Hello,

We make drive and steering parts for 1/12 radio-controlled cars, and our customers keep asking for a stronger steering upgrade. We want a metal-gear steering servo of the 25 g class, sold with an aluminium horn. We plan on 50,000 a year.

It drops from above into a bracket opening of 37 x 16 mm and is held through four 4.3 mm holes on 43.2 x 7.5 mm. There is 21 mm of room below the bracket's top face and 21 mm above it, with the horn on. Servo and horn together may weigh 30 g. The output is the usual 25-tooth, 5.9 mm spline with an M2.5 screw, because owners swap horns. Our links screw on with M2.5 at 13, 16 or 19 mm from the shaft.

At 6 V we need 0.345 N m at stall, 6 N at the outermost hole while driving, and 60 degrees in 0.12 s unloaded. The receiver gives 4.8 to 6 V through a three-pin JR plug and can spare 6 W at 6 V. Pulses of 1 to 2 ms mean 45 degrees each way, and 0.5 to 2.5 ms mean 90. A wrong pulse must not leave the servo jammed at the end of its travel.

The cars run outdoors on grit and wet grass, so expect splashes, but not immersion. Front wheels hit kerbs, and a wheel forced back against the servo must not strip its teeth.

Our works has moulding, die casting, presses, sintering, lathes, gear cutting, machining centres and an electronics line. Outside firms do rubber, plating, heat treatment and standard parts.

Regards

---

**What the steering asks for**

At stall, 0.345 N m on the 19 mm hole is 18 N. The running load is 6 N x 19 mm = 0.114 N m, about a third of that. The receiver's 6 W at 6 V allows 1 A. I choose a brushed motor that runs 19,200 rpm free and gives 2.75 mN m at 1 A. With the losses of lead and bridge, 0.96 A and 2.64 mN m remain.

I expect about 67% efficiency from a greased four-stage train. Torque then needs a ratio of at least 0.345 / (0.00264 x 0.67) = 195. Speed allows at most 19,200 / 83.3 = 230, since 60 degrees in 0.12 s is 83.3 rpm. The ratio has to fall in that window.

**Fitting the train into 16 mm**

The bracket sets the width. The case is 36.0 x 14.7 mm at its widest, below the tabs, which leaves about 12.8 mm inside for gears. Three stages would need 5.8:1 each. With a 9-tooth pinion that means about 53 teeth, or 16 mm at module 0.3, which is too wide. Four stages fit: 8:37, 9:38 and 9:38 at module 0.3, then 12:29 at module 0.4, 199.3:1 in all. The output wheel is 12.3 mm across and clears the walls by 0.18 mm.

The motor stands upright beside the output. Lying flat, it would need a face gear in its fastest stage. A round 12 mm can will not pass the 10.9 mm opening under the gear deck, so I take a can with flats 10 mm apart.

Gears 1 and 3 share one pin, 8.2 mm from the output. Gear 2 needs its own pin 7.05 mm further on. Its 11.8 mm wheel can move only half a millimetre sideways before it meets a wall, so this pin lands almost over the motor shaft. I carry it on a moulded hood above the motor pinion, and make the second wheel a bell that turns round the hood.

**Teeth, and a wheel against a kerb**

Forcing the output back against the stalled motor takes 2.64 mN m x 199.3 / 0.67 = 0.79 N m. On the output wheel's 5.8 mm pitch radius that is 136 N. With all of it on one tooth's tip I estimate 290 MPa at the root. Brass would stay only just under its yield, and a kerb's shock adds to that. The third wheel sees about the same stress, and its flanks bear an estimated 1,250 MPa at stall. Both are therefore 42CrMo4 at 30 HRC, which yields above 700 MPa, as are the second and third pinions. The first two wheels are brass.

The first pinion turns at 4,150 rpm and rubs its pin at 0.27 m/s, so it is phosphor bronze. The two slower steel pinions run greased on the hardened pins without a bush.

A hob cutting a pinion would run into the larger wheel beside it. Each compound gear is therefore two hobbed pieces, with the pinion's stub pressed into the wheel. Pressing closes the bore, so it is reamed to 1.23 mm once more afterwards.

**The output**

Wheel, journals and spline are one turned steel piece, so no joint carries the steering torque between wheel and spline. It is nickel-plated against rust before the wheel's teeth are hobbed, so the flanks stay bare and run in grease. The third wheel passes its 4.2 mm neck with 0.18 mm to spare. Torsion there is 16T/(πd³) = 24 MPa at stall and 54 MPa when forced back.

Plain bores in the shells would be simpler, but their wear would open the last mesh and add play. I use two ball bearings: 6 x 10 x 3 above and 4 x 7 x 2 below, 10.5 mm apart at their centres. The upper one has rubber seals, since an open one, 2.5 mm wide, would let splashes and grit in round the shaft. With the link on the 13 mm hole and level with the horn's top, the upper one takes 54 N from the horn and 31 N from the gear, 85 N at worst. When the output is forced back, that grows to 85 x 0.79 / 0.345 = 195 N. With the horn pointing over the motor, the lower one takes up to 62 N, or 142 N forced back. Catalogues rate them at about 220 and 110 N static, so the lower one must be larger.

The position sensor is a potentiometer directly under the output. On the shared pin it would turn 2.42 times as far, 218 degrees each way, which its 220-degree track cannot cover, and the last stage's play would lie outside the loop. Its slit D shaft springs into a D socket, so it enters one way only and without play.

A 1.2 mm steel pin in the output wheel meets two lugs on the deck at 100 degrees each way. That is 10 degrees past the last command and 10 before the track ends. At stall it presses with 0.345 N m / 4.25 mm = 81 N, over 1.6 mm of the lug's height and a hollow that takes 0.9 mm of the pin's width: 56 MPa on the plastic, which bears about 100 MPa when moist. Lugs in the top case would bar the upper bearing's way in.

**Three shells**

With the deck in a middle shell, the gears go in from above and the motor, sensor and board from below. All three shells are moulded in PA6-GF30, with walls of about 0.8 to 1 mm and half a degree of draft on the main walls. The deck rises into the top case as a spigot with 0.1 mm of play, which six crush ribs take up, because the two bearings sit in different shells and must line up. Four 1.6 x 22 mm screws from below clamp the shells together.

The horn is milled 7075-T6, broached and anodised. Its hub clears the case by 0.4 mm.

**Board and lead**

One 0.8 mm board lies under motor and sensor. Motor tags and sensor legs solder straight into it, so neither needs wires. It carries the regulator, the controller, a four-transistor bridge and a 20 mΩ shunt in the bridge's ground line. None of these is in the model yet. The controller stores the sensor's readings at 90 degrees as limits, whatever pulse arrives, and stops driving in a lasting stall. It reads the current on the shunt and holds the servo's draw to 0.98 A. Before it reverses the motor, it slows it by shorting it through the bridge, which draws nothing from the receiver. The lead's three cores solder to pads, and a rubber grommet takes the pull.

**Order of assembly**

1. Press the pinion onto the motor with the shaft's far end on an anvil. Screw the motor under the deck.
2. Seat the lower bearing. Lower gear 1, slide it 0.5 mm under the hood, and push in both pins. Add gear 2.
3. Lower the output gear and gear 3 together: the third wheel is trapped between the output wheel and the collar above it.
4. Press the upper bearing into the top case and close it over the pins.
5. Turn the case over. Fit and screw down the sensor, put in the board with lead and grommet, solder, and close the cover.
6. Latch the plug's contacts. Pack the horn and its screw loose.

For service, the four screws free the top case and the gears. Motor and sensor must be unsoldered.

**Check against the brief**

- Bracket: met. The case leaves 0.5 mm at each end and 0.6 mm at each side, and the holes match. The grommet stands out 4.8 mm, so the lead end goes in first, tilted. From above the grommet to the opposite lower edge is √(36.05² + 4.4²) = 36.3 mm, which passes a thin bracket.
- Height: met, 19 mm below the bracket face and 19.1 mm above it with the horn on, of 21 mm each.
- Mass: to be weighed. The usual weight of this class suggests 26.5 g with horn, but the parts as drawn add up to about 30 g, which leaves no margin for the board's components, solder and grease. The steel wheels or the horn must therefore lose weight before release.
- Stall torque: 2.64 mN m x 199.3 x 0.67 = 0.353 N m. The margin is 2%, from which the shunt, 20 mΩ in a circuit of 6.25 Ω, takes 0.3% and the upper bearing's seals a little more. It rests on the assumed efficiency and a cold winding: 5 K of warming adds 2% to the copper's resistance and uses it up. The ratio must rise as far as the speed allows, or the motor gain torque per ampere; then to be tested.
- Running load: 0.114 N m against a rating of 0.115, which is not yet shown. The motor takes 0.31 A for it, and how warm 0.6 W makes the winding is to be worked out; warm running to be tested.
- Speed: 19,200 / 199.3 = 96 rpm, or 0.104 s for 60 degrees at the motor's free speed; gear drag and run-up come on top, so it is to be tested.
- Power: 0.97 A with the controller at stall, 5.8 W. The margin is only 3%, which the spread between motors can use up, and reversing at speed would draw a short peak above it. The controller therefore holds the draw to 0.98 A, trimmed to within 2%: 0.98 x 1.02 x 6 V = 6.0 W at most. At the lower end, 0.96 A, the motor still gets 0.95 A, for 0.349 N m. The limit is to be tested, at stall and on reversing. At 4.8 V, torque and speed fall by about a fifth.
- Travel and pulses: the stops leave room for 90 degrees each way; response and stored limits to be tested.
- Spline, link holes and plug: met in size. The horn's socket is only 0.04 mm larger than the spline, so its fit after anodising is to be tested.
- Splashes and grit: to be tested. The shells overlap, the grommet is squeezed, and the upper bearing's rubber seals stand behind the 0.2 mm gap round the shaft. They make boss and shaft 0.5 mm taller than an open bearing would, within the height allowed, and add some drag. The seams have no gasket and the board no coating yet; a leak would call for both.
- Kerb strikes: to be tested. The steel output teeth bear 700 / 290 = 2.4 times the load of being forced back slowly. The brass second wheel now yields first: its teeth carry 11 N in that case and see an estimated 165 MPa, against about 300 MPa at yield, so a shock may reach 1.8 times the slow load. Whether a kerb stays below that, only the test can show. The flanks are worse off: forced back, the output's see 1,050 x √(0.79 / 0.345) = 1,590 MPa, while this steel starts to yield below the surface at about 1.7 x 700 = 1,190 MPa. The third wheel's 1,250 MPa passes that even at stall. The steel gears need harder flanks or wider teeth.
- 50,000 a year: moulded shells and bar-fed gears suit it; line times are not costed.

Two more trade-offs remain. The steel output gear is slower to cut than a brass one, and its flanks see an estimated 1,050 MPa at stall, less than the third wheel sees; in brass they would see about 850 MPa and bed in. With the motor held, I expect about 1.2 degrees of play at the horn; the sensor measures the output itself, but cannot remove that play.

**Open points**

Release waits for the weighing, the changes and the tests named above. The steel gears' flanks and the lower bearing fall short as drawn, and mass and stall torque have nothing to spare.

design.py (build123d, millimetres) builds the pieces and their assembly, and ends with product, the parts list, where each made piece names the folder of its shop programs. Its other words: bodies: what moves as one, the first standing still; joins: how the copies of a body hold; joints: a tree, each at 0 in the pose drawn; stops: copies that meet at the end of a range; couples: gears, screws, belts and cables; cables: drawn only; order: each copy with the way it comes from, and how far; show: about six seconds of the product at work; beside: lies by the product; yearly: how many are made in a year; spec: the ratings, loads, sizes and flows of such a product; drives: what moves each axis; tools: tool points with their payload. Part 1 of 2:

FILE: design.py
"""Metal-gear steering servo of the 25 g class, with its aluminium horn and its lead."""

from math import acos, atan, cos, degrees, pi, radians, sin, tan
from typing import NamedTuple

from build123d import *


class Teeth(NamedTuple):
    """Involute teeth; backlash is taken off each tooth's thickness."""

    count: int
    module: float
    shift: float = 0.0
    angle: float = 20
    backlash: float = 0.02

    @property
    def tip(self):
        return self.module * (self.count + 2 + 2 * self.shift)

    @property
    def root(self):
        return self.tip - 4.5 * self.module


def centre_distance(pinion, wheel):
    return pinion.module * (pinion.count + wheel.count) / 2


# Case: three shells, sized at the upper seam
CASE_L, CASE_W, CORNER_R = 35.8, 14.5, 0.8
WALL, THIN_WALL, DRAFT = 1.0, 0.85, 0.5
BASE_Z, LOWER_SEAM, UPPER_SEAM = 0.2, 1.8, 16.0
SPIGOT_PLAY, CRUSH_RIB_D, CRUSH = 0.1, 1.0, 0.02  # ribs on the spigot take up its play
FLARE = (UPPER_SEAM - LOWER_SEAM) * tan(radians(DRAFT))
BASE_L, BASE_W, BASE_R = CASE_L + 2 * FLARE, CASE_W + 2 * FLARE, CORNER_R + FLARE
SCREW_X, SCREW_Y, SCREW_BOSS_R = 16.2, 5.45, 1.7
SCREW_D, SCREW_L, SCREW_HEAD_D, SCREW_HEAD_H = 1.6, 22, 2.8, 0.9
SCREW_CLEAR, SCREW_PILOT, SCREW_PITCH = 1.8, 1.3, 0.5
SCREW_SPOTS = [(sx * SCREW_X, sy * SCREW_Y) for sx in (-1, 1) for sy in (-1, 1)]
LEAD_IN, INSIDE_R = 0.2, 0.4
GEAR_ROOM = (CASE_L - 2 * WALL, CASE_W - 2 * THIN_WALL)

# Top case
TAB_Z, TAB_T, TAB_SPAN = 19.0, 2.2, 49
MOUNT_X, MOUNT_Y, MOUNT_D, MOUNT_SLOT = 43.2, 7.5, 4.3, 2.5
SHOULDER_Z, LEDGE_Z, ROOF_Z = 24.9, 28.0, 28.5
KINK_X, KINK_Z, LEDGE_X = -10.4, 27.0, (-9.7, 9.0)
ROOF_X, ROOF_W = (-14.4, 13.3), 12.9
ROOF_FOOT_X, ROOF_FOOT_W = (-16.3, 15.0), 13.1
ROOF_T, EDGE_R, PRONG_R = 0.9, 0.2, 0.3
LABEL_X, LABEL_L, LABEL_RIM, LABEL_H = -7.4, 8.6, 0.4, 0.3
MARK_D, MARK_PIP, MARK_DEPTH = 1.8, 0.8, 0.25
BOSS_D, BOSS_H, SHAFT_HOLE = 12, 1.0, 6.4
SEAT_WEB = 5

# Gear train, 199.3:1 in four stages
# The two steel pinions (30 HRC) run greased on the hardened pins (60 HRC), with 6 MPa and 0.04 m/s at most under the rated load
MOTOR_PINION, WHEEL_1 = Teeth(8, 0.3, 0.4, backlash=0.01), Teeth(37, 0.3, -0.4, backlash=0.03)
PINION_1, WHEEL_2 = Teeth(9, 0.3, 0.4, backlash=0.01), Teeth(38, 0.3, -0.4, backlash=0.03)
PINION_2, WHEEL_3 = Teeth(9, 0.3, 0.25, 25, backlash=0.01), Teeth(38, 0.3, -0.25, 25)
PINION_3, OUTPUT_WHEEL = Teeth(12, 0.4, 0.1, 25, backlash=0.01), Teeth(29, 0.4, -0.1, 25, backlash=0.01)
OUTPUT_X = 6.0
SHARED_X = OUTPUT_X - centre_distance(PINION_3, OUTPUT_WHEEL)
SECOND_X = SHARED_X - centre_distance(PINION_1, WHEEL_2)
MOTOR_X = SHARED_X - centre_distance(MOTOR_PINION, WHEEL_1)
PIN_D, GEAR_BORE, SHARED_PIN_L, SECOND_PIN_L = 1.2, 1.23, 12, 7
SHARED_PIN_Z, SECOND_PIN_Z, PIN_BOSS_D = 15.8, 19.9, 3.0
STACK_PLAY = 0.2  # over gears, pins, sensor and board, so that the shells' tolerance never pinches them
THRUST = 0.1  # a pinion's stub stands so far proud of its wheel
GEAR_GAP = STACK_PLAY + 0.1  # between wheels that overlap: more than their end play
PIN_PRESS, SEAT_PRESS, SLIP, CLOSE_FIT = 0.01, 0.06, 0.03, 0.01
BRASS_PRESS = 0.02  # the motor's shaft in its pinion's reamed bore
SMALL_STUB, SMALL_PRESS, LARGE_STUB, LARGE_PRESS, STUB_CHAMFER = 2.0, 0.025, 3.5, 0.03, 0.1
THRUST_NOSE_D, THRUST_NOSE_H = 2.1, 0.15  # the third pinion runs on the first with this, inside the roots of both
WHEEL_1_Z, WHEEL_1_T, WHEEL_2_T, WHEEL_3_T, OUTPUT_WHEEL_T = 17.95, 0.7, 0.9, 1.5, 3.0
WHEEL_2_Z = WHEEL_1_Z + WHEEL_1_T + GEAR_GAP
OUTPUT_WHEEL_Z = WHEEL_2_Z + WHEEL_2_T + GEAR_GAP
WHEEL_3_Z = OUTPUT_WHEEL_Z + OUTPUT_WHEEL_T + GEAR_GAP
GEAR_TOP = WHEEL_3_Z + WHEEL_3_T + THRUST
PINION_1_T = OUTPUT_WHEEL_Z - THRUST_NOSE_H - WHEEL_1_Z - WHEEL_1_T
PINION_2_Z = WHEEL_3_Z - GEAR_GAP
PINION_2_T, PINION_3_T = GEAR_TOP - PINION_2_Z, WHEEL_3_Z - OUTPUT_WHEEL_Z
BELL_D, BELL_BORE, BELL_H, BELL_ROOF = 7.6, 6.0, PINION_2_Z - WHEEL_2_Z, 1.2
MOTOR_PINION_Z, MOTOR_PINION_T = 17.5, 1.6

# Output
SPLINE_TEETH, SPLINE_D, SPLINE_ROOT, SPLINE_LAND = 25, 5.9, 5.22, 0.1  # servo spline 25T, with square vees
SHAFT_TOP, SPLINE_L, SPLINE_CHAMFER = 33.4, 4.1, 0.6
RUNOUT_D, RUNOUT_W = 5.1, 0.4  # the spline's broach runs out in this groove, inside the boss
HORN_THREAD, HORN_PITCH, HORN_THREAD_L, THREAD_MOUTH = 2.5, 0.45, 5, 3.1
UPPER_BEARING, UPPER_BEARING_Z = (6, 10, 3), 25.7  # MR106-2RS, whose seals keep splashes and grit out
LOWER_BEARING, LOWER_BEARING_Z = (4, 7, 2), 15.7  # MR74
RING_T, RING_GAP, RELIEF_DEPTH = 0.55, 0.05, 0.1
SHAFT_Z, HUB_D, NECK_D, COLLAR_D, COLLAR_T = 15.6, 4.4, 4.2, 6.8, 0.25
COLLAR_TOP = UPPER_BEARING_Z - STACK_PLAY  # so that the case screws never pinch the bearings
KEY_D, KEY_W, KEY_DEPTH, KEY_PILOT_DEPTH = 2.0, 1.6, 2.2, 3.0  # D socket for the sensor's shaft, its flat toward the stop pin
SWING, OVERTRAVEL = 90, 10  # the stops lie halfway between the commanded swing and the ends of the sensor's track
STOP_ANGLE = SWING + OVERTRAVEL
STOP_R, STOP_PIN_D, STOP_PIN_L, STOP_SEAT_D, STOP_SEAT_DEPTH = 4.25, 1.2, 5, 1.3, 0.2
STOP_LUG_L, STOP_LUG_Y, STOP_LUG_TOP = 3.6, (3.5, 6.0), OUTPUT_WHEEL_Z - GEAR_GAP

# Middle case, inside
DECK_Z, DECK_T, STEP_Z = 17.7, 0.9, UPPER_SEAM - WALL
HOOD_D, HOOD_BORE, HOOD_CEILING, HOOD_TOP, HOOD_MOUTH = 5.3, 3.6, 19.4, 20.2, 1.0
MOUTH_L, MOUTH_W, TUCK = 1.3, 5.0, 0.5  # the first wheel slides TUCK sideways under the hood
SEAT_FLOOR, SEAT_HOLE = 0.9, 6.0
SEAT_Z = LOWER_BEARING_Z - SEAT_FLOOR
RIB_T, MOTOR_RIB_PITCH, POT_RIB_PITCH = 1.0, 4.6, 7.0
POT_BOSS_D, POT_SCREW_L = 3.2, 4

# Bottom cover
COVER_FLOOR, COVER_EDGE_R, NOTCH_R = 0.9, 0.4, 1.55
TRAY_W, LIP_L, END_LIP_L = 9.2, 27, 6.4

# Motor, sensor and board
MOTOR_D, MOTOR_W, MOTOR_L, MOTOR_SHAFT = 12, 10, 14, 1.0
NOSE_D, NOSE_H, TAIL_D, TAIL_H = 4.0, 0.5, 3.2, 0.9
TAG_PITCH, TAG_W, TAG_T, TAG_L = 8.4, 1.0, 0.3, 1.4
ARMATURE_D, ARMATURE_L, COMMUTATOR_D, COMMUTATOR_L = 6.8, 8.5, 2.2, 2.5
MOTOR_SCREW_Y, MOTOR_SCREW_L, MOTOR_SCREW_HEAD, MOTOR_SCREW_HEAD_H, MOTOR_THREAD_L = 3.9, 2.5, 2.4, 0.55, 2.4
MOTOR_Z = DECK_Z - DECK_T
POT_W, POT_H, POT_NOSE_H, POT_FLOAT = 9.5, 4.4, 0.8, 0.1
POT_Z = SEAT_Z - STACK_PLAY
EAR_PITCH, EAR_T = POT_W + POT_BOSS_D + 2 * POT_FLOAT, 0.8
EAR_SPOTS = [OUTPUT_X + side * EAR_PITCH / 2 for side in (-1, 1)]
POT_SLIT, POT_SLIT_L, POT_GRIP = 0.4, 3.0, 0.04  # the slit shaft is drawn as it springs open, POT_GRIP over its socket
LEG_W, LEG_PITCH, LEG_Y = 0.7, 2.5, -3.6
BOARD_X, BOARD_W, BOARD_T, BOARD_CORNER = (-15.0, 15.6), 10.6, 0.8, 2.2
TAIL_HOLE, TAG_HOLE, LEG_HOLE = 3.6, 1.3, 1.0
LEAD_PAD_X, PAD_PITCH = 13.4, 1.6
BOARD_TOP = LOWER_SEAM + BOARD_T

# Grommet and lead
GROMMET_W, GROMMET_H, GROMMET_R, GROMMET_BLEND = 5.0, 2.8, 0.6, 0.3
FLANGE_W, FLANGE_T, NOSE_L, TIP_W, TIP_H = 8.6, 1.2, 3.6, 4.7, 2.6
INNER_FLANGE_W, INNER_FLANGE_T = 6.8, 0.9
WIRE_D = 1.1
LEAD_GRIP, NECK_SQUEEZE = 0.1, 0.3  # the grommet grips the lead, and slot and cover squeeze its neck
LEAD_Z = LOWER_SEAM + GROMMET_H / 2
END_WALL_X = BASE_L / 2
ARCH = [((27, 0, 3.2), (1, 0, 0.2)), ((31, 0, 6), (1, 0, 1)), ((38.5, 0.7, 10), (1, 0.1, 0))]
COIL_AT, COIL_HEADING, COIL_R, COIL_PITCH, COIL_TURNS = (41.6, 1.0), -99.5, 3.2, 4.05, 7

# Plug: JR type, for 0.64 square pins at 2.54 pitch
PLUG_L, PLUG_W, PLUG_H, PLUG_PITCH, PLUG_CHAMFER = 14, 7.9, 2.6, 2.54, 0.4
PLUG_COLLAR_L, PLUG_COLLAR_W, PLUG_COLLAR_H = 5, 8.4, 3.0
PLUG_MOUTH, PLUG_FUNNEL, PLUG_CELL, PLUG_FRONT, PLUG_PIN = 1.1, 0.3, 1.8, 0.7, 0.64
LATCH_WINDOW, LATCH_ROOT, LATCH_W = (3.6, 5.6), 7.4, 1.2
CONTACT_L, CONTACT_BOX_L, CONTACT_T = 11.5, 4.9, 0.2
PLUG_AT, PLUG_HEADING = (0.4, -37.7, 0), 10

ARM_T, ARM_ROOT_D, ARM_TIP_D, ARM_CHAMFER = 2.3, 8.4, 4.2, 0.2
HORN_HUB_D, HORN_H, HORN_HOLE = 7.7, 7.0, 2.9
LINK_RADII, LINK_THREAD, LINK_PITCH, LINK_MOUTH = (13, 16, 19), 2.5, 0.45, 2.7
PAD_H, PAD_FROM, PAD_R = 1.2, 11.0, 1.5
WINDOW_X, WINDOW_W, WINDOW_R = (5.1, 9.5), (4.6, 3.7), 1.1
CHAMFER_FROM = 5.2  # beside the hub the arm's edge is only tumbled
SOCKET_PLAY, SOCKET_DEPTH, SOCKET_PILOT, CHIP_ROOM = 0.04, 3.2, 5.35, 0.3  # seated on the shaft's tip, the hub clears the case by 0.4
SOCKET_MOUTH = 6.0
RECESS_D, RECESS_DEPTH = 5.8, 1.0  # for the screw's head
HORN_SCREW_L, HORN_SCREW_HEAD, HORN_SCREW_HEAD_H = 6, 5.0, 2.1  # ISO 7045, packed loose and fitted with threadlocker
HORN_AT, HORN_HEADING, HORN_SCREW_AT = (-7, -33.2), 183, (8, 11)

UP, DOWN = (0, 0, 1), (0, 0, -1)
ON_BASE = (Align.CENTER, Align.CENTER, Align.MIN)
HANGING = (Align.CENTER, Align.CENTER, Align.MAX)


def polar(radius, angle):
    return radius * cos(angle), radius * sin(angle)


def toothed(teeth, z=0.0):
    """The outline of a gear, with a tooth on +x."""
    alpha = radians(teeth.angle)
    base, tip, root = teeth.module * teeth.count / 2 * cos(alpha), teeth.tip / 2, teeth.root / 2
    thickness = teeth.module * (pi / 2 + 2 * teeth.shift * tan(alpha)) - teeth.backlash
    start, step = max(base, root), 2 * pi / teeth.count

    def half(radius):
        pressure = acos(min(base / radius, 1))
        return thickness / (teeth.module * teeth.count) + tan(alpha) - alpha - tan(pressure) + pressure

    flank = [start + (tip - start) * part for part in (0, 0.12, 0.35, 0.65, 1)]
    with BuildLine() as tooth:
        for side in (-1, 1):
            Spline(*[polar(r, side * half(r)) for r in flank])
            if root < start:
                Line(polar(root, side * half(start)), polar(start, side * half(start)))
        ThreePointArc(polar(tip, -half(tip)), (tip, 0), polar(tip, half(tip)))
        ThreePointArc(polar(root, half(start)), polar(root, step / 2), polar(root, step - half(start)))
    with BuildSketch(Plane.XY.offset(z)) as outline:
        make_face([edge.rotate(Axis.Z, degrees(k * step)) for k in range(teeth.count) for edge in tooth.edges()])
    return outline.sketch


def serrated(play=0.0):
    """The corners of the servo spline's teeth, with a groove on +x."""
    step, points = 2 * pi / SPLINE_TEETH, []
    for k in range(SPLINE_TEETH):
        points.append(polar((SPLINE_ROOT + play) / 2, k * step))
        points += [polar((SPLINE_D + play) / 2, (k + 0.5) * step + side * SPLINE_LAND / SPLINE_D) for side in (-1, 1)]
    return points


def facing_down(z):
    return Plane((0, 0, z), x_dir=(1, 0, 0), z_dir=(0, 0, -1))


def slope(height):
    """What the draft takes off a wall over this height."""
    return height * tan(radians(DRAFT))


def notched(length, width, radius, plane, height):
    """A drafted block on the plane, whose corners go round the four case screws at the given radius."""
    reach = radius + INSIDE_R
    with BuildPart() as block:
        with BuildSketch(plane):
            Rectangle(length - 2 * INSIDE_R, width - 2 * INSIDE_R)
            with GridLocations(2 * (SCREW_X + reach), 2 * (SCREW_Y + reach), 2, 2):
                RectangleRounded(4 * reach, 4 * reach, reach, mode=Mode.SUBTRACT)
            offset(amount=INSIDE_R)
        extrude(amount=height)
        draft(block.faces().filter_by(Plane.XY, reverse=True), plane, DRAFT)
    return block.part


def turned(points):
    """A half section (radius, z), to be revolved about z."""
    with BuildSketch(Plane.XZ) as section:
        with BuildLine():
            Polyline(*points, close=True)
        make_face()
    return section.sketch


def socket(diameter, depth):
    """The half section of a hole that goes down from z = 0, with its lead-in."""
    r = diameter / 2
    return [(0, 0), (r + LEAD_IN, 0), (r, -LEAD_IN), (r, -depth), (0, -depth)]


def revolved(points):
    with BuildPart() as body:
        revolve(turned(points), Axis.Z)
    return body.part


def post(diameter, height, hanging=False):
    """A drafted boss on z = 0; diameter is that of its free end."""
    free, root = diameter / 2, diameter / 2 + slope(height)
    with BuildPart() as boss:
        Cone(*((free, root) if hanging else (root, free)), height, align=ON_BASE)
    return boss.part


def gable(drop):
    """What lies above the sloping shoulders of the top case, lowered by drop."""
    end, sky = CASE_L / 2, ROOF_Z + 2
    line = [(-end, SHOULDER_Z), (KINK_X, KINK_Z), (LEDGE_X[0] + drop / 2, LEDGE_Z), (LEDGE_X[1], LEDGE_Z), (end, SHOULDER_Z)]
    with BuildSketch(Plane.XZ) as above:
        with BuildLine():
            Polyline(*[(x, z - drop) for x, z in line], (end, sky), (-end, sky), close=True)
        make_face()
    return above.sketch


def roof(inset):
    """The raised roof with its sloping ends, or the room under it."""
    with BuildPart() as block:
        for (x0, x1), width, z in ((ROOF_FOOT_X, ROOF_FOOT_W, SHOULDER_Z), (ROOF_X, ROOF_W, ROOF_Z)):
            with BuildSketch(Plane.XY.offset(z - inset)):
                with Locations(((x0 + x1) / 2, 0)):
                    Rectangle(x1 - x0 - 1.6 * inset, width - 2 * inset)
        loft()
        if not inset:
            fillet(block.edges().group_by(Axis.Z)[-1] + block.edges().group_by(Axis.Z)[1], EDGE_R)
    return block.part


def gear_room():
    """The hollow of the top case"""
    with BuildPart() as room:
        plan = notched(*GEAR_ROOM, SCREW_BOSS_R, Plane.XY.offset(UPPER_SEAM), ROOF_Z - UPPER_SEAM)
        add(plan)
        extrude(gable(ROOF_T), CASE_W, both=True, mode=Mode.SUBTRACT)
        add(roof(ROOF_T) & plan)
    return room.part


def tabs():
    """The mounting tabs with their open holes, blended into the end walls."""
    with BuildPart() as plate:
        with BuildSketch(Plane.XY.offset(TAB_Z)) as plan:
            RectangleRounded(TAB_SPAN, CASE_W, CORNER_R)
            with GridLocations(MOUNT_X, MOUNT_Y, 2, 2):
                Circle(MOUNT_D / 2, mode=Mode.SUBTRACT)
            with GridLocations(TAB_SPAN, MOUNT_Y, 2, 2):
                Rectangle(TAB_SPAN - MOUNT_X, MOUNT_SLOT, mode=Mode.SUBTRACT)
            fillet([corner for corner in plan.vertices() if abs(corner.X) > MOUNT_X / 2 and abs(corner.Y) < (MOUNT_Y + MOUNT_D) / 2], PRONG_R)
        extrude(amount=TAB_T)
        draft(plate.faces().filter_by(Plane.XY, reverse=True), Plane.XY.offset(TAB_Z), DRAFT)
        fillet(plate.edges().group_by(Axis.Z)[-1], EDGE_R)
        with BuildSketch(Plane.XZ):
            with Locations((0, TAB_Z + TAB_T)):
                Rectangle(CASE_L + PRONG_R, PRONG_R)
            with Locations((0, TAB_Z + TAB_T + PRONG_R)):
                with GridLocations(CASE_L + 2 * PRONG_R - 2 * slope(TAB_T + 2 * PRONG_R), 0, 2, 1):
                    Circle(PRONG_R, mode=Mode.SUBTRACT)
        extrude(amount=CASE_W / 2 - CORNER_R, both=True)
    return plate.part


def make_top_case():
    bore, seat, width = UPPER_BEARING
    with BuildPart() as top:
        for plane, height in ((Plane.XY.offset(TAB_Z), ROOF_Z - TAB_Z), (facing_down(TAB_Z), TAB_Z - UPPER_SEAM)):
            with BuildSketch(plane):
                RectangleRounded(CASE_L, CASE_W, CORNER_R)
            extrude(amount=height, taper=DRAFT)
        extrude(gable(0), CASE_W, both=True, mode=Mode.SUBTRACT)
        fillet([edge for edge in top.edges() if edge.bounding_box().min.Z > SHOULDER_Z - EDGE_R], EDGE_R)
        chamfer(top.edges().group_by(Axis.Z)[0], EDGE_R / 2)  # the seam's shadow line
        add(roof(0))
        add(tabs())
        # Label frame with its round mark, and the boss round the shaft
        with BuildSketch(Plane.XY.offset(ROOF_Z - EDGE_R)):
            with Locations((LABEL_X, 0)):
                Rectangle(LABEL_L, ROOF_W)
                Rectangle(LABEL_L - 2 * LABEL_RIM, ROOF_W - 2 * LABEL_RIM, mode=Mode.SUBTRACT)
        extrude(amount=LABEL_H + EDGE_R, taper=4 * DRAFT)
        with BuildSketch(Plane.XY.offset(ROOF_Z)):
            with Locations((LABEL_X, 0)):
                Circle(MARK_D / 2)
                Circle(MARK_PIP / 2, mode=Mode.SUBTRACT)
        extrude(amount=-MARK_DEPTH, mode=Mode.SUBTRACT)
        with Locations((OUTPUT_X, 0, ROOF_Z)):
            Cylinder(BOSS_D / 2, BOSS_H, align=ON_BASE)
        fillet(top.edges().group_by(Axis.Z)[-1], 1.5 * EDGE_R)
        add(gear_room(), mode=Mode.SUBTRACT)
        # Bearing seat; its shoulder touches the outer ring only
        with Locations((OUTPUT_X, 0, UPPER_BEARING_Z)):
            add(post(seat + 2 * THIN_WALL, LEDGE_Z - UPPER_BEARING_Z, hanging=True))
        with BuildSketch(facing_down(LEDGE_Z - ROOF_T / 2)):
            with Locations((OUTPUT_X, 0)):
                Rectangle(SEAT_WEB, CASE_W - THIN_WALL)  # ties the seat to both walls
        extrude(amount=LEDGE_Z - ROOF_T / 2 - UPPER_BEARING_Z, taper=DRAFT)
        with Locations(Location((OUTPUT_X, 0, UPPER_BEARING_Z), (180, 0, 0))):
            add(revolved(socket(seat - SEAT_PRESS, width)), mode=Mode.SUBTRACT)
        with Locations((OUTPUT_X, 0, UPPER_BEARING_Z + width)):
            Cylinder(seat / 2 - RING_T, RELIEF_DEPTH, align=ON_BASE, mode=Mode.SUBTRACT)
            Cylinder(SHAFT_HOLE / 2, 2 * WALL, align=ON_BASE, mode=Mode.SUBTRACT)
        # Bosses for the gear pins and the case screws
        boss_z = GEAR_TOP + STACK_PLAY
        with Locations((SECOND_X, 0, LEDGE_Z)):
            Box(OUTPUT_X - seat / 2 - THIN_WALL / 2 - SECOND_X, THIN_WALL, LEDGE_Z - UPPER_BEARING_Z, align=(Align.MIN, Align.CENTER, Align.MAX))
        for x, pin_top in ((SHARED_X, SHARED_PIN_Z + SHARED_PIN_L), (SECOND_X, SECOND_PIN_Z + SECOND_PIN_L)):
            with Locations((x, 0, boss_z)):
                add(post(PIN_BOSS_D, LEDGE_Z - boss_z, hanging=True))
            with Locations(Location((x, 0, boss_z), (180, 0, 0))):
                add(revolved(socket(PIN_D - PIN_PRESS, pin_top + STACK_PLAY - boss_z)), mode=Mode.SUBTRACT)
        with Locations(*[Location((x, y, UPPER_SEAM), (180, 0, 0)) for x, y in SCREW_SPOTS]):
            add(revolved(socket(SCREW_PILOT, SCREW_HEAD_H + SCREW_L + WALL - UPPER_SEAM)), mode=Mode.SUBTRACT)
    return top.part


def motor_room():
    """The hollow of the middle case, which narrows into the deck's spigot"""
    inset = SPIGOT_PLAY + THIN_WALL
    with BuildPart() as room:
        add(notched(BASE_L - 2 * WALL, BASE_W - 2 * WALL, SCREW_BOSS_R, Plane.XY.offset(LOWER_SEAM), STEP_Z - LOWER_SEAM))
        add(notched(*[size - 2 * inset for size in GEAR_ROOM], SCREW_BOSS_R + inset, Plane.XY.offset(STEP_Z), MOTOR_Z - STEP_Z))
        fillet(room.edges().group_by(Axis.Z)[-1], 1.5 * LEAD_IN)
    return room.part


def hood_mouth():
    """The opening through which the first wheel reaches the motor pinion"""
    with BuildPart() as mouth:
        with Locations((MOTOR_X + HOOD_MOUTH, 0, MOTOR_Z)):
            Box(MOUTH_L, MOUTH_W, HOOD_CEILING - MOTOR_Z, align=(Align.MIN, Align.CENTER, Align.MIN))
    return mouth.part


def stop_lugs():
    """Two lugs on the deck, each with a hollow that fits the stop pin at its end of the travel"""
    angle, back = radians(STOP_ANGLE), (STOP_SEAT_D - STOP_PIN_D) / 2
    x, y = polar(STOP_R, angle)
    x, y = OUTPUT_X + x + back * sin(angle), y - back * cos(angle)
    with BuildSketch(Plane.XY.offset(DECK_Z)) as lugs:
        with Locations((x - STOP_SEAT_D / 2 + STOP_SEAT_DEPTH - STOP_LUG_L / 2, 0)):
            with GridLocations(0, sum(STOP_LUG_Y), 1, 2):
                Rectangle(STOP_LUG_L, STOP_LUG_Y[1] - STOP_LUG_Y[0])
        with Locations((x, y), (x, -y)):
            Circle(STOP_SEAT_D / 2, mode=Mode.SUBTRACT)
    return lugs.sketch


def make_middle_case():
    bore, seat, width = LOWER_BEARING
    with BuildPart() as middle:
        with BuildSketch(Plane.XY.offset(LOWER_SEAM)):
            RectangleRounded(BASE_L, BASE_W, BASE_R)
        extrude(amount=UPPER_SEAM - LOWER_SEAM, taper=DRAFT)
        chamfer(middle.edges().group_by(Axis.Z)[-1], EDGE_R / 2)  # the seam's shadow line
        # The gear deck is a spigot that locates the top case
        add(notched(*[size - 2 * SPIGOT_PLAY for size in GEAR_ROOM], SCREW_BOSS_R + SPIGOT_PLAY, Plane.XY.offset(UPPER_SEAM), DECK_Z - UPPER_SEAM))
        chamfer(middle.edges().group_by(Axis.Z)[-1], 1.5 * LEAD_IN)
        # Its six crush ribs centre the top case without play, so that bearings and pins stand in line
        rib_x, rib_y = [(size - CRUSH_RIB_D) / 2 + CRUSH for size in GEAR_ROOM]
        rib_r, rib_h = CRUSH_RIB_D / 2, DECK_Z - UPPER_SEAM - 1.5 * LEAD_IN
        rib = revolved([(0, 0), (rib_r, 0), (rib_r - slope(rib_h), rib_h - 2 * LEAD_IN), (rib_r - LEAD_IN, rib_h), (0, rib_h)])
        for side in (-1, 1):
            with Locations(*[(x, side * y, UPPER_SEAM) for x, y in ((OUTPUT_X, rib_y), (SECOND_X, rib_y), (side * rib_x, 0))]):
                add(rib)
        add(motor_room(), mode=Mode.SUBTRACT)
        # Ribs guide motor and sensor, and their ends trap the board
        for x, pitch, gap in ((MOTOR_X, MOTOR_RIB_PITCH, MOTOR_W), (OUTPUT_X, POT_RIB_PITCH, POT_W)):
            inner, outer = gap / 2 + SPIGOT_PLAY, CASE_W / 2 - WALL / 2
            with BuildSketch(facing_down(UPPER_SEAM - WALL / 2)):
                with Locations((x, 0)):
                    with GridLocations(pitch, inner + outer, 2, 2):
                        Rectangle(RIB_T, outer - inner)
            extrude(amount=UPPER_SEAM - WALL / 2 - BOARD_TOP - STACK_PLAY, taper=DRAFT)
            with Locations((x, 0, UPPER_SEAM - WALL / 2)):
                with GridLocations(pitch, 2 * inner + THIN_WALL, 2, 2):
                    Box(RIB_T, THIN_WALL, MOTOR_Z + WALL / 2 - UPPER_SEAM, align=ON_BASE)
        # Bosses on which the sensor's two ears are screwed down, tied to the bearing's seat
        boss_z = POT_Z - POT_H + EAR_T
        with Locations((OUTPUT_X, 0, SEAT_Z)):
            Box(EAR_PITCH, POT_BOSS_D / 2, MOTOR_Z - SEAT_Z, align=ON_BASE)
        with Locations(*[(x, 0, boss_z) for x in EAR_SPOTS]):
            add(post(POT_BOSS_D, MOTOR_Z - boss_z, hanging=True))
        # The shared pin goes through the deck into a cradle beside the motor
        with Locations((SHARED_X - LEAD_IN, 0, SHARED_PIN_Z - THIN_WALL)):
            Box(EAR_SPOTS[0] - SHARED_X, PIN_BOSS_D, MOTOR_Z - SHARED_PIN_Z + THIN_WALL, align=(Align.MIN, Align.CENTER, Align.MIN))
        with Locations(*[Location((x, 0, boss_z), (180, 0, 0)) for x in EAR_SPOTS]):
            add(revolved(socket(SCREW_PILOT, SHARED_PIN_Z - boss_z)), mode=Mode.SUBTRACT)
        # Seat of the lower bearing, whose floor guides the sensor's pilot
        with Locations((OUTPUT_X, 0, SEAT_Z)):
            Cylinder(seat / 2 + THIN_WALL, SEAT_FLOOR + width, align=ON_BASE)
            Cylinder(SEAT_HOLE / 2, SEAT_FLOOR, align=ON_BASE, mode=Mode.SUBTRACT)
        with Locations((OUTPUT_X, 0, LOWER_BEARING_Z + width)):
            add(revolved(socket(seat - SEAT_PRESS, width)), mode=Mode.SUBTRACT)
        # Stop lugs and the hood over the motor pinion, both clear of the first wheel's way in
        extrude(stop_lugs(), STOP_LUG_TOP - DECK_Z)
        with Locations((SECOND_X, 0, DECK_Z)):
            Cylinder(HOOD_D / 2, HOOD_TOP - DECK_Z, align=ON_BASE)
        with Locations((SHARED_X + TUCK, 0, DECK_Z)):
            Cylinder(WHEEL_1.tip / 2 + THRUST, HOOD_TOP - DECK_Z, align=ON_BASE, mode=Mode.SUBTRACT)
        # Bosses of both gear pins
        for x, foot, top, pin_z in ((SHARED_X, DECK_Z, WHEEL_1_Z - THRUST, SHARED_PIN_Z), (SECOND_X, HOOD_TOP, PINION_2_Z - BELL_ROOF - THRUST, SECOND_PIN_Z)):
            with Locations((x, 0, top)):
                Cylinder(PIN_BOSS_D / 2, top - foot, align=HANGING)
                add(revolved(socket(PIN_D - PIN_PRESS, top - pin_z)), mode=Mode.SUBTRACT)
        with Locations((MOTOR_X, 0, MOTOR_Z)):
            Cylinder(HOOD_BORE / 2, HOOD_CEILING - MOTOR_Z, align=ON_BASE, mode=Mode.SUBTRACT)
            Cylinder(NOSE_D / 2 + SLIP, NOSE_H + THRUST, align=ON_BASE, mode=Mode.SUBTRACT)
            with GridLocations(0, 2 * MOTOR_SCREW_Y, 1, 2):
                Cylinder(SCREW_CLEAR / 2, DECK_T, align=ON_BASE, mode=Mode.SUBTRACT)
        add(hood_mouth(), mode=Mode.SUBTRACT)
        # Passages of the case screws, and the grommet's slot
        with Locations(*[(x, y, UPPER_SEAM) for x, y in SCREW_SPOTS]):
            Cylinder(SCREW_CLEAR / 2, UPPER_SEAM - LOWER_SEAM, align=HANGING, mode=Mode.SUBTRACT)
        with Locations((CASE_L / 2 - WALL / 2, 0, LOWER_SEAM)):
            Box(2 * WALL, GROMMET_W, GROMMET_H, align=ON_BASE, mode=Mode.SUBTRACT)
    return middle.part


def make_bottom_cover():
    with BuildPart() as cover:
        with BuildSketch(facing_down(LOWER_SEAM)):
            RectangleRounded(BASE_L, BASE_W, BASE_R)
        extrude(amount=LOWER_SEAM - BASE_Z, taper=2 * DRAFT)
        fillet(cover.edges().group_by(Axis.Z)[0], COVER_EDGE_R)
        chamfer(cover.edges().group_by(Axis.Z)[-1], EDGE_R / 2)  # the seam's shadow line
        # Corners recessed for the screw heads
        with BuildSketch(Plane.XY.offset(SCREW_HEAD_H)):
            with GridLocations(2 * (SCREW_X + NOTCH_R), 2 * (SCREW_Y + NOTCH_R), 2, 2):
                RectangleRounded(4 * NOTCH_R, 4 * NOTCH_R, NOTCH_R)
        extrude(amount=-SCREW_HEAD_H, mode=Mode.SUBTRACT)
        with Locations(*[(x, y, LOWER_SEAM) for x, y in SCREW_SPOTS]):
            Hole(SCREW_CLEAR / 2)
        # Tray under the solder joints; the board lies on its rim, between the lips
        add(notched(BASE_L - 4 * WALL, TRAY_W, NOTCH_R + THIN_WALL, facing_down(LOWER_SEAM), LOWER_SEAM - BASE_Z - COVER_FLOOR), mode=Mode.SUBTRACT)
        fillet(cover.edges(Select.LAST).group_by(Axis.Z)[0], 1.5 * LEAD_IN)
        inset = WALL + SPIGOT_PLAY + THIN_WALL / 2
        with BuildSketch(Plane.XY.offset(LOWER_SEAM)):
            with GridLocations(0, BASE_W - 2 * inset, 1, 2):
                Rectangle(LIP_L, THIN_WALL)
            with Locations((inset - BASE_L / 2, 0)):
                Rectangle(THIN_WALL, END_LIP_L)
        extrude(amount=BOARD_T, taper=2 * DRAFT)
        chamfer(cover.edges().group_by(Axis.Z)[-1], LEAD_IN)
    return cover.part


def make_grommet():
    across = Plane.YZ
    with BuildPart() as grommet:
        with BuildSketch(across):
            RectangleRounded(FLANGE_W, GROMMET_H, GROMMET_R)
        extrude(amount=FLANGE_T)
        fillet(grommet.edges().group_by(Axis.X)[-1], GROMMET_BLEND)
        with BuildSketch(across.offset(FLANGE_T - GROMMET_BLEND)):
            RectangleRounded(GROMMET_W, GROMMET_H, GROMMET_R)
        with BuildSketch(across.offset(FLANGE_T + NOSE_L)):
            RectangleRounded(TIP_W, TIP_H, GROMMET_R)
        loft()
        fillet(grommet.edges().group_by(Axis.X)[-1], GROMMET_BLEND)
        with Locations((-WALL / 2, 0, 0)):
            Box(WALL, GROMMET_W + NECK_SQUEEZE, GROMMET_H + NECK_SQUEEZE)
        with Locations((-WALL - INNER_FLANGE_T / 2, 0, 0)):
            Box(INNER_FLANGE_T, INNER_FLANGE_W, GROMMET_H)
        extrude(lead_passage(), FLANGE_T + NOSE_L, both=True, mode=Mode.SUBTRACT)
    return grommet.part


def lead_passage():
    with BuildSketch(Plane.YZ) as passage:
        SlotOverall(3 * WIRE_D - LEAD_GRIP, WIRE_D - LEAD_GRIP)
    return passage.sketch


def make_motor_pinion():
    with BuildPart() as pinion:
        extrude(toothed(MOTOR_PINION), MOTOR_PINION_T)
        Hole((MOTOR_SHAFT - BRASS_PRESS) / 2)
    return pinion.part


def stub_pinion(teeth, face, stub, grip, nose=0.0):
    """A pinion with teeth above z = 0, and below it the stub that is pressed into its wheel."""
    with BuildPart() as pinion:
        Cylinder(stub / 2, grip + THRUST, align=HANGING)
        chamfer(pinion.edges().group_by(Axis.Z)[0], STUB_CHAMFER)
        extrude(toothed(teeth), face)
        if nose:
            Cylinder(THRUST_NOSE_D / 2, face + nose, align=ON_BASE)
        with Locations((0, 0, face + nose), facing_down(-grip - THRUST).location):
            CounterSinkHole(GEAR_BORE / 2, GEAR_BORE / 2 + STUB_CHAMFER, counter_sink_angle=90)
    return pinion.part


def make_first_pinion():
    return stub_pinion(PINION_1, PINION_1_T, SMALL_STUB + SMALL_PRESS, WHEEL_1_T)


def make_second_pinion():
    return stub_pinion(PINION_2, PINION_2_T, SMALL_STUB + SMALL_PRESS, BELL_ROOF)


def make_third_pinion():
    return stub_pinion(PINION_3, PINION_3_T, LARGE_STUB + LARGE_PRESS, WHEEL_3_T, THRUST_NOSE_H)


def plain_wheel(teeth, face, bore):
    with BuildPart() as wheel:
        extrude(toothed(teeth), face)
        with Locations((0, 0, face)):
            CounterSinkHole(bore / 2, bore / 2 + STUB_CHAMFER, counter_sink_angle=90)
    return wheel.part


def make_first_wheel():
    return plain_wheel(WHEEL_1, WHEEL_1_T, SMALL_STUB)


def make_second_wheel():
    with BuildPart() as wheel:
        extrude(toothed(WHEEL_2), WHEEL_2_T)
        Cylinder(BELL_D / 2, BELL_H, align=ON_BASE)  # the bell covers the hood of the motor pinion
        Cylinder(BELL_BORE / 2, BELL_H - BELL_ROOF, align=ON_BASE, mode=Mode.SUBTRACT)
        with Locations((0, 0, BELL_H)):
            CounterSinkHole(SMALL_STUB / 2, SMALL_STUB / 2 + STUB_CHAMFER, counter_sink_angle=90)
    return wheel.part


def make_third_wheel():
    return plain_wheel(WHEEL_3, WHEEL_3_T, LARGE_STUB)


def output_outline():
    """The output gear's turned outline (radius, z), from the spline's tip down to its foot at z = 0."""
    lower, upper = (LOWER_BEARING[0] - CLOSE_FIT) / 2, (UPPER_BEARING[0] - CLOSE_FIT) / 2  # the journals slide into their bearings
    spline, neck, hub, rim, foot = SPLINE_D / 2, NECK_D / 2, HUB_D / 2, OUTPUT_WHEEL.tip / 2, SHAFT_TOP - SPLINE_L
    hub_z, wheel_top, journal_top = LOWER_BEARING_Z + LOWER_BEARING[2], OUTPUT_WHEEL_Z + OUTPUT_WHEEL_T, UPPER_BEARING_Z + UPPER_BEARING[2]
    steps = [
        (spline - SPLINE_CHAMFER, SHAFT_TOP), (spline, SHAFT_TOP - SPLINE_CHAMFER), (spline, foot),
        (RUNOUT_D / 2, foot), (RUNOUT_D / 2, foot - RUNOUT_W), (spline, foot - RUNOUT_W), (upper, journal_top),
        (upper, COLLAR_TOP), (COLLAR_D / 2, COLLAR_TOP), (COLLAR_D / 2, COLLAR_TOP - COLLAR_T),
        (neck, COLLAR_TOP - COLLAR_T), (neck, wheel_top),  # the third wheel runs in this neck
        (rim, wheel_top), (rim, OUTPUT_WHEEL_Z), (hub, OUTPUT_WHEEL_Z), (hub, hub_z),
        (lower, hub_z), (lower, SHAFT_Z + LEAD_IN), (lower - LEAD_IN, SHAFT_Z),
    ]
    return [(r, z - SHAFT_Z) for r, z in steps]


def key_section(more=0.0):
    """The D of the sensor's shaft, with its flat toward +x."""
    with BuildSketch() as section:
        Circle((KEY_D + more) / 2)
        split(bisect_by=Plane.YZ.offset(KEY_W - (KEY_D - more) / 2), keep=Keep.BOTTOM)
    return section.sketch


def make_output_gear():
    length, wheel_z = SHAFT_TOP - SHAFT_Z, OUTPUT_WHEEL_Z - SHAFT_Z
    with BuildPart() as gear:
        revolve(turned([(0, length), *[(r, z) for r, z in output_outline() if r < OUTPUT_WHEEL.root / 2], (0, 0)]), Axis.Z)
        extrude(toothed(OUTPUT_WHEEL, wheel_z), OUTPUT_WHEEL_T)
        with BuildSketch(Plane.XY.offset(length)):
            Circle(COLLAR_D / 2)
            Polygon(*serrated(), align=None, mode=Mode.SUBTRACT)
        extrude(amount=-SPLINE_L, mode=Mode.SUBTRACT)
        with Locations((0, 0, length)):
            CounterSinkHole(HORN_THREAD / 2, THREAD_MOUTH / 2, HORN_THREAD_L, counter_sink_angle=90)
            Hole((HORN_THREAD - HORN_PITCH) / 2, HORN_THREAD_L + 3 * HORN_PITCH)
        with Locations((STOP_R, 0)):
            Hole((STOP_PIN_D - PIN_PRESS) / 2)
        extrude(key_section(), KEY_DEPTH, mode=Mode.SUBTRACT)
        with Locations(((KEY_W - KEY_D) / 2, 0)):
            Cylinder(KEY_W / 2, KEY_PILOT_DEPTH, align=ON_BASE, mode=Mode.SUBTRACT)
        Cone(KEY_D / 2 + LEAD_IN, 0, KEY_D / 2 + LEAD_IN, align=ON_BASE, mode=Mode.SUBTRACT)
    return gear.part


def arm_plan():
    """The horn's arm: two circles and their common tangents."""
    lean = acos((ARM_ROOT_D - ARM_TIP_D) / 2 / LINK_RADII[-1])
    (x0, y0), (x1, y1) = polar(ARM_ROOT_D / 2, lean), polar(ARM_TIP_D / 2, lean)
    x1 += LINK_RADII[-1]
    with BuildSketch() as plan:
        with BuildLine():
            ThreePointArc((x0, y0), (-ARM_ROOT_D / 2, 0), (x0, -y0))
            Line((x0, -y0), (x1, -y1))
            ThreePointArc((x1, -y1), (LINK_RADII[-1] + ARM_TIP_D / 2, 0), (x1, y1))
            Line((x1, y1), (x0, y0))
        make_face()
    return plan.sketch


def pad_plan():
    """The thickened tip, which gives the link's screw more thread."""
    with BuildSketch() as plan:
        add(arm_plan())
        split(bisect_by=Plane.YZ.offset(PAD_FROM))
        fillet(plan.vertices().group_by(Axis.X)[0], PAD_R)
    return plan.sketch


def window_plan():
    with BuildSketch() as plan:
        with BuildLine():
            Polyline(*[(x, -w / 2) for x, w in zip(WINDOW_X, WINDOW_W)], *[(x, w / 2) for x, w in zip(WINDOW_X, WINDOW_W)][::-1], close=True)
        make_face()
        fillet(plan.vertices(), WINDOW_R)
    return plan.sketch


def make_horn():
    with BuildPart() as horn:
        extrude(arm_plan(), ARM_T)
        chamfer(horn.edges().group_by(Axis.Z)[-1], ARM_CHAMFER)
        with BuildSketch():
            add(arm_plan())
            split(bisect_by=Plane.YZ.offset(CHAMFER_FROM), keep=Keep.BOTTOM)
        extrude(amount=ARM_T)
        extrude(pad_plan(), -PAD_H)
        chamfer(horn.edges().group_by(Axis.Z)[0], ARM_CHAMFER)
        Cylinder(HORN_HUB_D / 2, HORN_H, align=ON_BASE)
        chamfer(horn.edges().group_by(Axis.Z)[-1], ARM_CHAMFER)
        extrude(window_plan(), ARM_T, mode=Mode.SUBTRACT)
        with BuildSketch(Plane.XY.offset(HORN_H)):
            Polygon(*serrated(SOCKET_PLAY), align=None)  # for the servo spline 25T
        extrude(amount=-SOCKET_DEPTH, mode=Mode.SUBTRACT)
        with Locations((0, 0, HORN_H)):
            CounterSinkHole(SOCKET_PILOT / 2, SOCKET_MOUTH / 2, SOCKET_DEPTH + CHIP_ROOM, counter_sink_angle=90)
            Hole(HORN_HOLE / 2)
        Cylinder(RECESS_D / 2, RECESS_DEPTH, align=ON_BASE, mode=Mode.SUBTRACT)
        with Locations(*[(x, 0, ARM_T) for x in LINK_RADII]):
            CounterSinkHole(LINK_THREAD / 2, LINK_MOUTH / 2, counter_sink_angle=90)
    return horn.part


def make_board():
    with BuildPart() as board:
        with BuildSketch() as outline:
            with Locations((sum(BOARD_X) / 2, 0)):
                Rectangle(BOARD_X[1] - BOARD_X[0], BOARD_W)
            chamfer(outline.vertices(), BOARD_CORNER)
        extrude(amount=BOARD_T)
        with Locations((MOTOR_X, 0)):
            Hole(TAIL_HOLE / 2)
            with GridLocations(TAG_PITCH, 0, 2, 1):
                Hole(TAG_HOLE / 2)
        with Locations((OUTPUT_X, LEG_Y)):
            with GridLocations(LEG_PITCH, 0, 3, 1):
                Hole(LEG_HOLE / 2)
    return board.part


def make_motor():
    """The flat-sided can with its magnets, brush cap and solder tags; its face lies on z = 0."""
    with BuildPart() as can:
        with BuildSketch():
            Circle(MOTOR_D / 2)
            Rectangle(MOTOR_D, MOTOR_W, mode=Mode.INTERSECT)
        extrude(amount=-MOTOR_L)
        chamfer(can.edges().group_by(Axis.Z)[-1], 1.5 * LEAD_IN)
        Cylinder(NOSE_D / 2, NOSE_H, align=ON_BASE)
        with Locations((0, 0, -MOTOR_L)):
            Cylinder(TAIL_D / 2, TAIL_H, align=HANGING)
            with GridLocations(TAG_PITCH, 0, 2, 1):
                Box(TAG_T, TAG_W, TAG_L, align=HANGING)
        with Locations((0, 0, -MOTOR_THREAD_L - LEAD_IN)):
            Cylinder(ARMATURE_D / 2 + LEAD_IN, ARMATURE_L + COMMUTATOR_L + LEAD_IN, align=HANGING, mode=Mode.SUBTRACT)
        Hole(MOTOR_SHAFT / 2 + SLIP)
        with GridLocations(0, 2 * MOTOR_SCREW_Y, 1, 2):
            Cylinder(SCREW_D / 2, MOTOR_THREAD_L, align=HANGING, mode=Mode.SUBTRACT)
    return can.part


def make_motor_rotor():
    """Shaft, three-pole armature and commutator."""
    top, core_z = MOTOR_PINION_Z + MOTOR_PINION_T - MOTOR_Z, -MOTOR_THREAD_L - LEAD_IN - THRUST
    with BuildPart() as rotor:
        with BuildSketch(Plane.XY.offset(core_z)):
            Circle(ARMATURE_D / 2)
            with PolarLocations(ARMATURE_D / 2, 3):
                Rectangle(ARMATURE_D / 2, WALL, mode=Mode.SUBTRACT)
        extrude(amount=-ARMATURE_L)
        with Locations((0, 0, core_z - ARMATURE_L)):
            Cylinder(COMMUTATOR_D / 2, COMMUTATOR_L, align=HANGING)
        with Locations((0, 0, top)):
            Cylinder(MOTOR_SHAFT / 2, top + MOTOR_L + TAIL_H, align=HANGING)
        chamfer(rotor.edges().group_by(Axis.Z)[-1], STUB_CHAMFER)
    return rotor.part


def make_potentiometer():
    """The sensor's body with its pilot, two ears, and three legs that reach through the board; its face lies on z = 0."""
    with BuildPart() as body:
        with Locations((0, LEG_Y, -POT_H)):
            with GridLocations(LEG_PITCH, 0, 3, 1):
                Box(LEG_W, TAG_T, POT_Z - POT_H - (MOTOR_Z - MOTOR_L - TAG_L), align=HANGING)
        chamfer(body.edges().group_by(Axis.Z)[0].filter_by(Axis.Y), LEAD_IN)
        with BuildSketch():
            RectangleRounded(POT_W, POT_W, CORNER_R / 2)
        extrude(amount=-POT_H)
        with BuildSketch(Plane.XY.offset(-POT_H)):
            SlotCenterToCenter(EAR_PITCH, POT_BOSS_D)
            with GridLocations(EAR_PITCH, 0, 2, 1):
                Circle(SCREW_D / 2 + POT_FLOAT, mode=Mode.SUBTRACT)
        extrude(amount=EAR_T)
        Cylinder(SEAT_HOLE / 2 - POT_FLOAT, POT_NOSE_H, align=ON_BASE)
        chamfer(body.edges().group_by(Axis.Z)[-1], LEAD_IN)
        with Locations((0, 0, POT_NOSE_H)):
            Cylinder((KEY_D + POT_GRIP) / 2 + SLIP, POT_H, align=HANGING, mode=Mode.SUBTRACT)
        with Locations((0, 0, -POT_H / 2)):
            Cylinder(SEAT_HOLE / 2 + THRUST, WALL + THRUST, mode=Mode.SUBTRACT)
    return body.part


def make_potentiometer_shaft():
    """The wiper's disc and its slit D shaft, which enters the output one way only and grips it without play."""
    top = SHAFT_Z + KEY_DEPTH - LEAD_IN - POT_Z
    with BuildPart() as shaft:
        with Locations((0, 0, top - KEY_DEPTH)):
            Cylinder((KEY_D + POT_GRIP) / 2, top - KEY_DEPTH + POT_H - WALL, align=HANGING)
        extrude(key_section(POT_GRIP).moved(Location((0, 0, top - KEY_DEPTH))), KEY_DEPTH)
        chamfer(shaft.edges().group_by(Axis.Z)[-1], LEAD_IN)
        with Locations(((KEY_W - KEY_D) / 2, 0, top)):
            Box(POT_SLIT, 2 * KEY_D, POT_SLIT_L, align=HANGING, mode=Mode.SUBTRACT)
        with Locations((0, 0, -POT_H / 2)):
            Cylinder(SEAT_HOLE / 2, WALL)
    return shaft.part


def bearing_ring(sizes, outer):
    """One ring of a miniature ball bearing; balls, cage and any seals are drawn as part of the outer one"""
    bore, outside, width = sizes
    with BuildPart() as ring:
        if outer:
            Cylinder(outside / 2, width, align=ON_BASE)
            chamfer(ring.edges().filter_by(GeomType.CIRCLE), STUB_CHAMFER)
            Hole(bore / 2 + RING_T + RING_GAP)
            with Locations((0, 0, 0), (0, 0, width)):
                Cylinder(outside / 2 - RING_T, 2 * RELIEF_DEPTH, mode=Mode.SUBTRACT)
        else:
            Cylinder(bore / 2 + RING_T, width, align=ON_BASE)
            Hole(bore / 2)
    return ring.part


def make_upper_bearing_outer():
    return bearing_ring(UPPER_BEARING, True)


def make_upper_bearing_inner():
    return bearing_ring(UPPER_BEARING, False)

def make_lower_bearing_outer():
    return bearing_ring(LOWER_BEARING, True)


def make_lower_bearing_inner():
    return bearing_ring(LOWER_BEARING, False)


def dowel(diameter, length):
    with BuildPart() as pin:
        Cylinder(diameter / 2, length, align=ON_BASE)
        chamfer(pin.edges().filter_by(GeomType.CIRCLE), STUB_CHAMFER)
    return pin.part


def make_shared_pin():
    return dowel(PIN_D, SHARED_PIN_L)


def make_second_pin():
    return dowel(PIN_D, SECOND_PIN_L)


def make_stop_pin():
    return dowel(STOP_PIN_D, STOP_PIN_L)


def pan_screw(diameter, length, head, height):
    """A cross-recessed pan head screw; its head bears on z = 0."""
    with BuildPart() as screw:
        Cylinder(head / 2, height, align=ON_BASE)
        fillet(screw.edges().group_by(Axis.Z)[-1], height / 2)
        Cylinder(diameter / 2, length, align=HANGING)
        chamfer(screw.edges().group_by(Axis.Z)[0], diameter / 8)
        with BuildSketch(Plane.XY.offset(height)):
            Rectangle(diameter, diameter / 4)
            Rectangle(diameter / 4, diameter)
        extrude(amount=-0.7 * height, mode=Mode.SUBTRACT)
    return screw.part


def make_case_screw():
    return pan_screw(SCREW_D, SCREW_L, SCREW_HEAD_D, SCREW_HEAD_H)


def make_motor_screw():
    return pan_screw(SCREW_D, MOTOR_SCREW_L, MOTOR_SCREW_HEAD, MOTOR_SCREW_HEAD_H)


def make_sensor_screw():
    return pan_screw(SCREW_D, POT_SCREW_L, SCREW_HEAD_D, SCREW_HEAD_H)


def make_horn_screw():
    return pan_screw(HORN_THREAD, HORN_SCREW_L, HORN_SCREW_HEAD, HORN_SCREW_HEAD_H)


def make_plug_housing():
    """Its mouths lie on x = 0, and its latch windows face down."""
    along = (Align.MIN, Align.CENTER, Align.MIN)
    skin = (PLUG_H - PLUG_CELL) / 2
    with BuildPart() as housing:
        for start, width, height in ((0, PLUG_W, PLUG_H), (PLUG_L - PLUG_COLLAR_L, PLUG_COLLAR_W, PLUG_COLLAR_H)):
            with BuildSketch(Plane.YZ.offset(start)) as section:
                Rectangle(width, height, align=(Align.CENTER, Align.MIN))
                chamfer(section.vertices().group_by(Axis.Y)[-1], PLUG_CHAMFER)  # keys the plug in its socket
            extrude(amount=PLUG_L - start)
        chamfer(housing.edges().group_by(Axis.X)[0], LEAD_IN)
        with GridLocations(0, PLUG_PITCH, 1, 3):
            with Locations((PLUG_FRONT, 0, skin)):
                Box(PLUG_L, PLUG_CELL, PLUG_CELL, align=along, mode=Mode.SUBTRACT)
            with Locations((0, 0, (PLUG_H - PLUG_MOUTH) / 2)):
                Box(PLUG_FRONT, PLUG_MOUTH, PLUG_MOUTH, align=along, mode=Mode.SUBTRACT)
            with Locations((LATCH_WINDOW[0], 0, 0)):
                Box(LATCH_ROOT - LATCH_WINDOW[0], PLUG_CELL, skin, align=along, mode=Mode.SUBTRACT)
            with Locations((LATCH_WINDOW[1], 0, 0)):
                Box(LATCH_ROOT - LATCH_WINDOW[1], LATCH_W, skin, align=along)
                Box(skin, LATCH_W, 2 * skin, align=along)  # the barb stands behind the contact's box
        with Locations((LATCH_WINDOW[0], 0, 0)):
            Box(LATCH_WINDOW[1] - LATCH_WINDOW[0], PLUG_W, skin, align=along, mode=Mode.SUBTRACT)
        chamfer([edge for mouth in housing.faces().sort_by(Axis.X)[0].inner_wires() for edge in mouth.edges()], PLUG_FUNNEL)
    return housing.part


def make_plug_contact():
    """A box socket for a square pin, with the barrel that is crimped on the wire."""
    along = (Align.MIN, Align.CENTER, Align.CENTER)
    with BuildPart() as contact:
        Box(CONTACT_BOX_L, PLUG_CELL, PLUG_CELL, align=along)
        Box(CONTACT_BOX_L, PLUG_PIN, PLUG_PIN, align=along, mode=Mode.SUBTRACT)
        with Locations((0, 0, (WIRE_D + CONTACT_T) / 2)):
            Box(CONTACT_L, WIRE_D, CONTACT_T, align=along)
        with BuildSketch(Plane.YZ.offset(CONTACT_L)):
            Rectangle(WIRE_D + 2 * CONTACT_T, WIRE_D + 2 * CONTACT_T)
            Circle(WIRE_D / 2, mode=Mode.SUBTRACT)
        extrude(amount=-CONTACT_BOX_L)
    return contact.part


PLUG_PLACE = Location(PLUG_AT, (0, 0, PLUG_HEADING))
HORN_LEAN = atan(PAD_H / (PAD_FROM + ARM_CHAMFER + ARM_ROOT_D / 2))
HORN_PLACE = Location((*HORN_AT, ARM_ROOT_D / 2 * sin(HORN_LEAN)), (0, 0, HORN_HEADING)) * Location((0, 0, 0), (0, -degrees(HORN_LEAN), 0))
SCREW_LEAN = atan((HORN_SCREW_HEAD - HORN_THREAD) / 2 / (HORN_SCREW_L - HORN_THREAD / 8))
HORN_SCREW_PLACE = Location((*HORN_SCREW_AT, HORN_SCREW_HEAD / 2 * cos(SCREW_LEAN)), (0, 90 - degrees(SCREW_LEAN), 0))


def lead_core(side):
    """The way of one core of the flat lead from its pad to its contact; side is -1, 0 or 1."""
    pad_y, y = side * PAD_PITCH, side * WIRE_D
    way = [((LEAD_PAD_X, pad_y, BOARD_TOP + WIRE_D / 2), (1, 0, 0)), ((END_WALL_X - WALL - INNER_FLANGE_T, y, LEAD_Z), (1, 0, 0)), ((END_WALL_X + FLANGE_T + NOSE_L, y, LEAD_Z), (1, 0, 0))]
    way += [((px, py + y, pz), heading) for (px, py, pz), heading in ARCH]
    axis, up = Vector(*polar(1, radians(COIL_HEADING))), Vector(0, 0, 1)
    out, start = up.cross(axis), Vector(*COIL_AT, COIL_R + WIRE_D / 2) - axis * y
    for k in range(8 * COIL_TURNS + 3):
        turn = k * pi / 4
        point = start + axis * (COIL_PITCH * k / 8) + (out * cos(turn) - up * sin(turn)) * COIL_R
        heading = axis * (COIL_PITCH / (2 * pi)) - (out * sin(turn) + up * cos(turn)) * COIL_R
        way.append((tuple(point), tuple(heading.normalized())))
    inward = (*polar(-1, radians(PLUG_HEADING)), 0)
    for x, spread in ((PLUG_L + 8, WIRE_D), (PLUG_L, PLUG_PITCH), (PLUG_FRONT + CONTACT_L - WALL, PLUG_PITCH)):
        way.append((tuple((PLUG_PLACE * Location((x, side * spread, PLUG_H / 2))).position), inward))
    return [["case", point, heading] for point, heading in way]
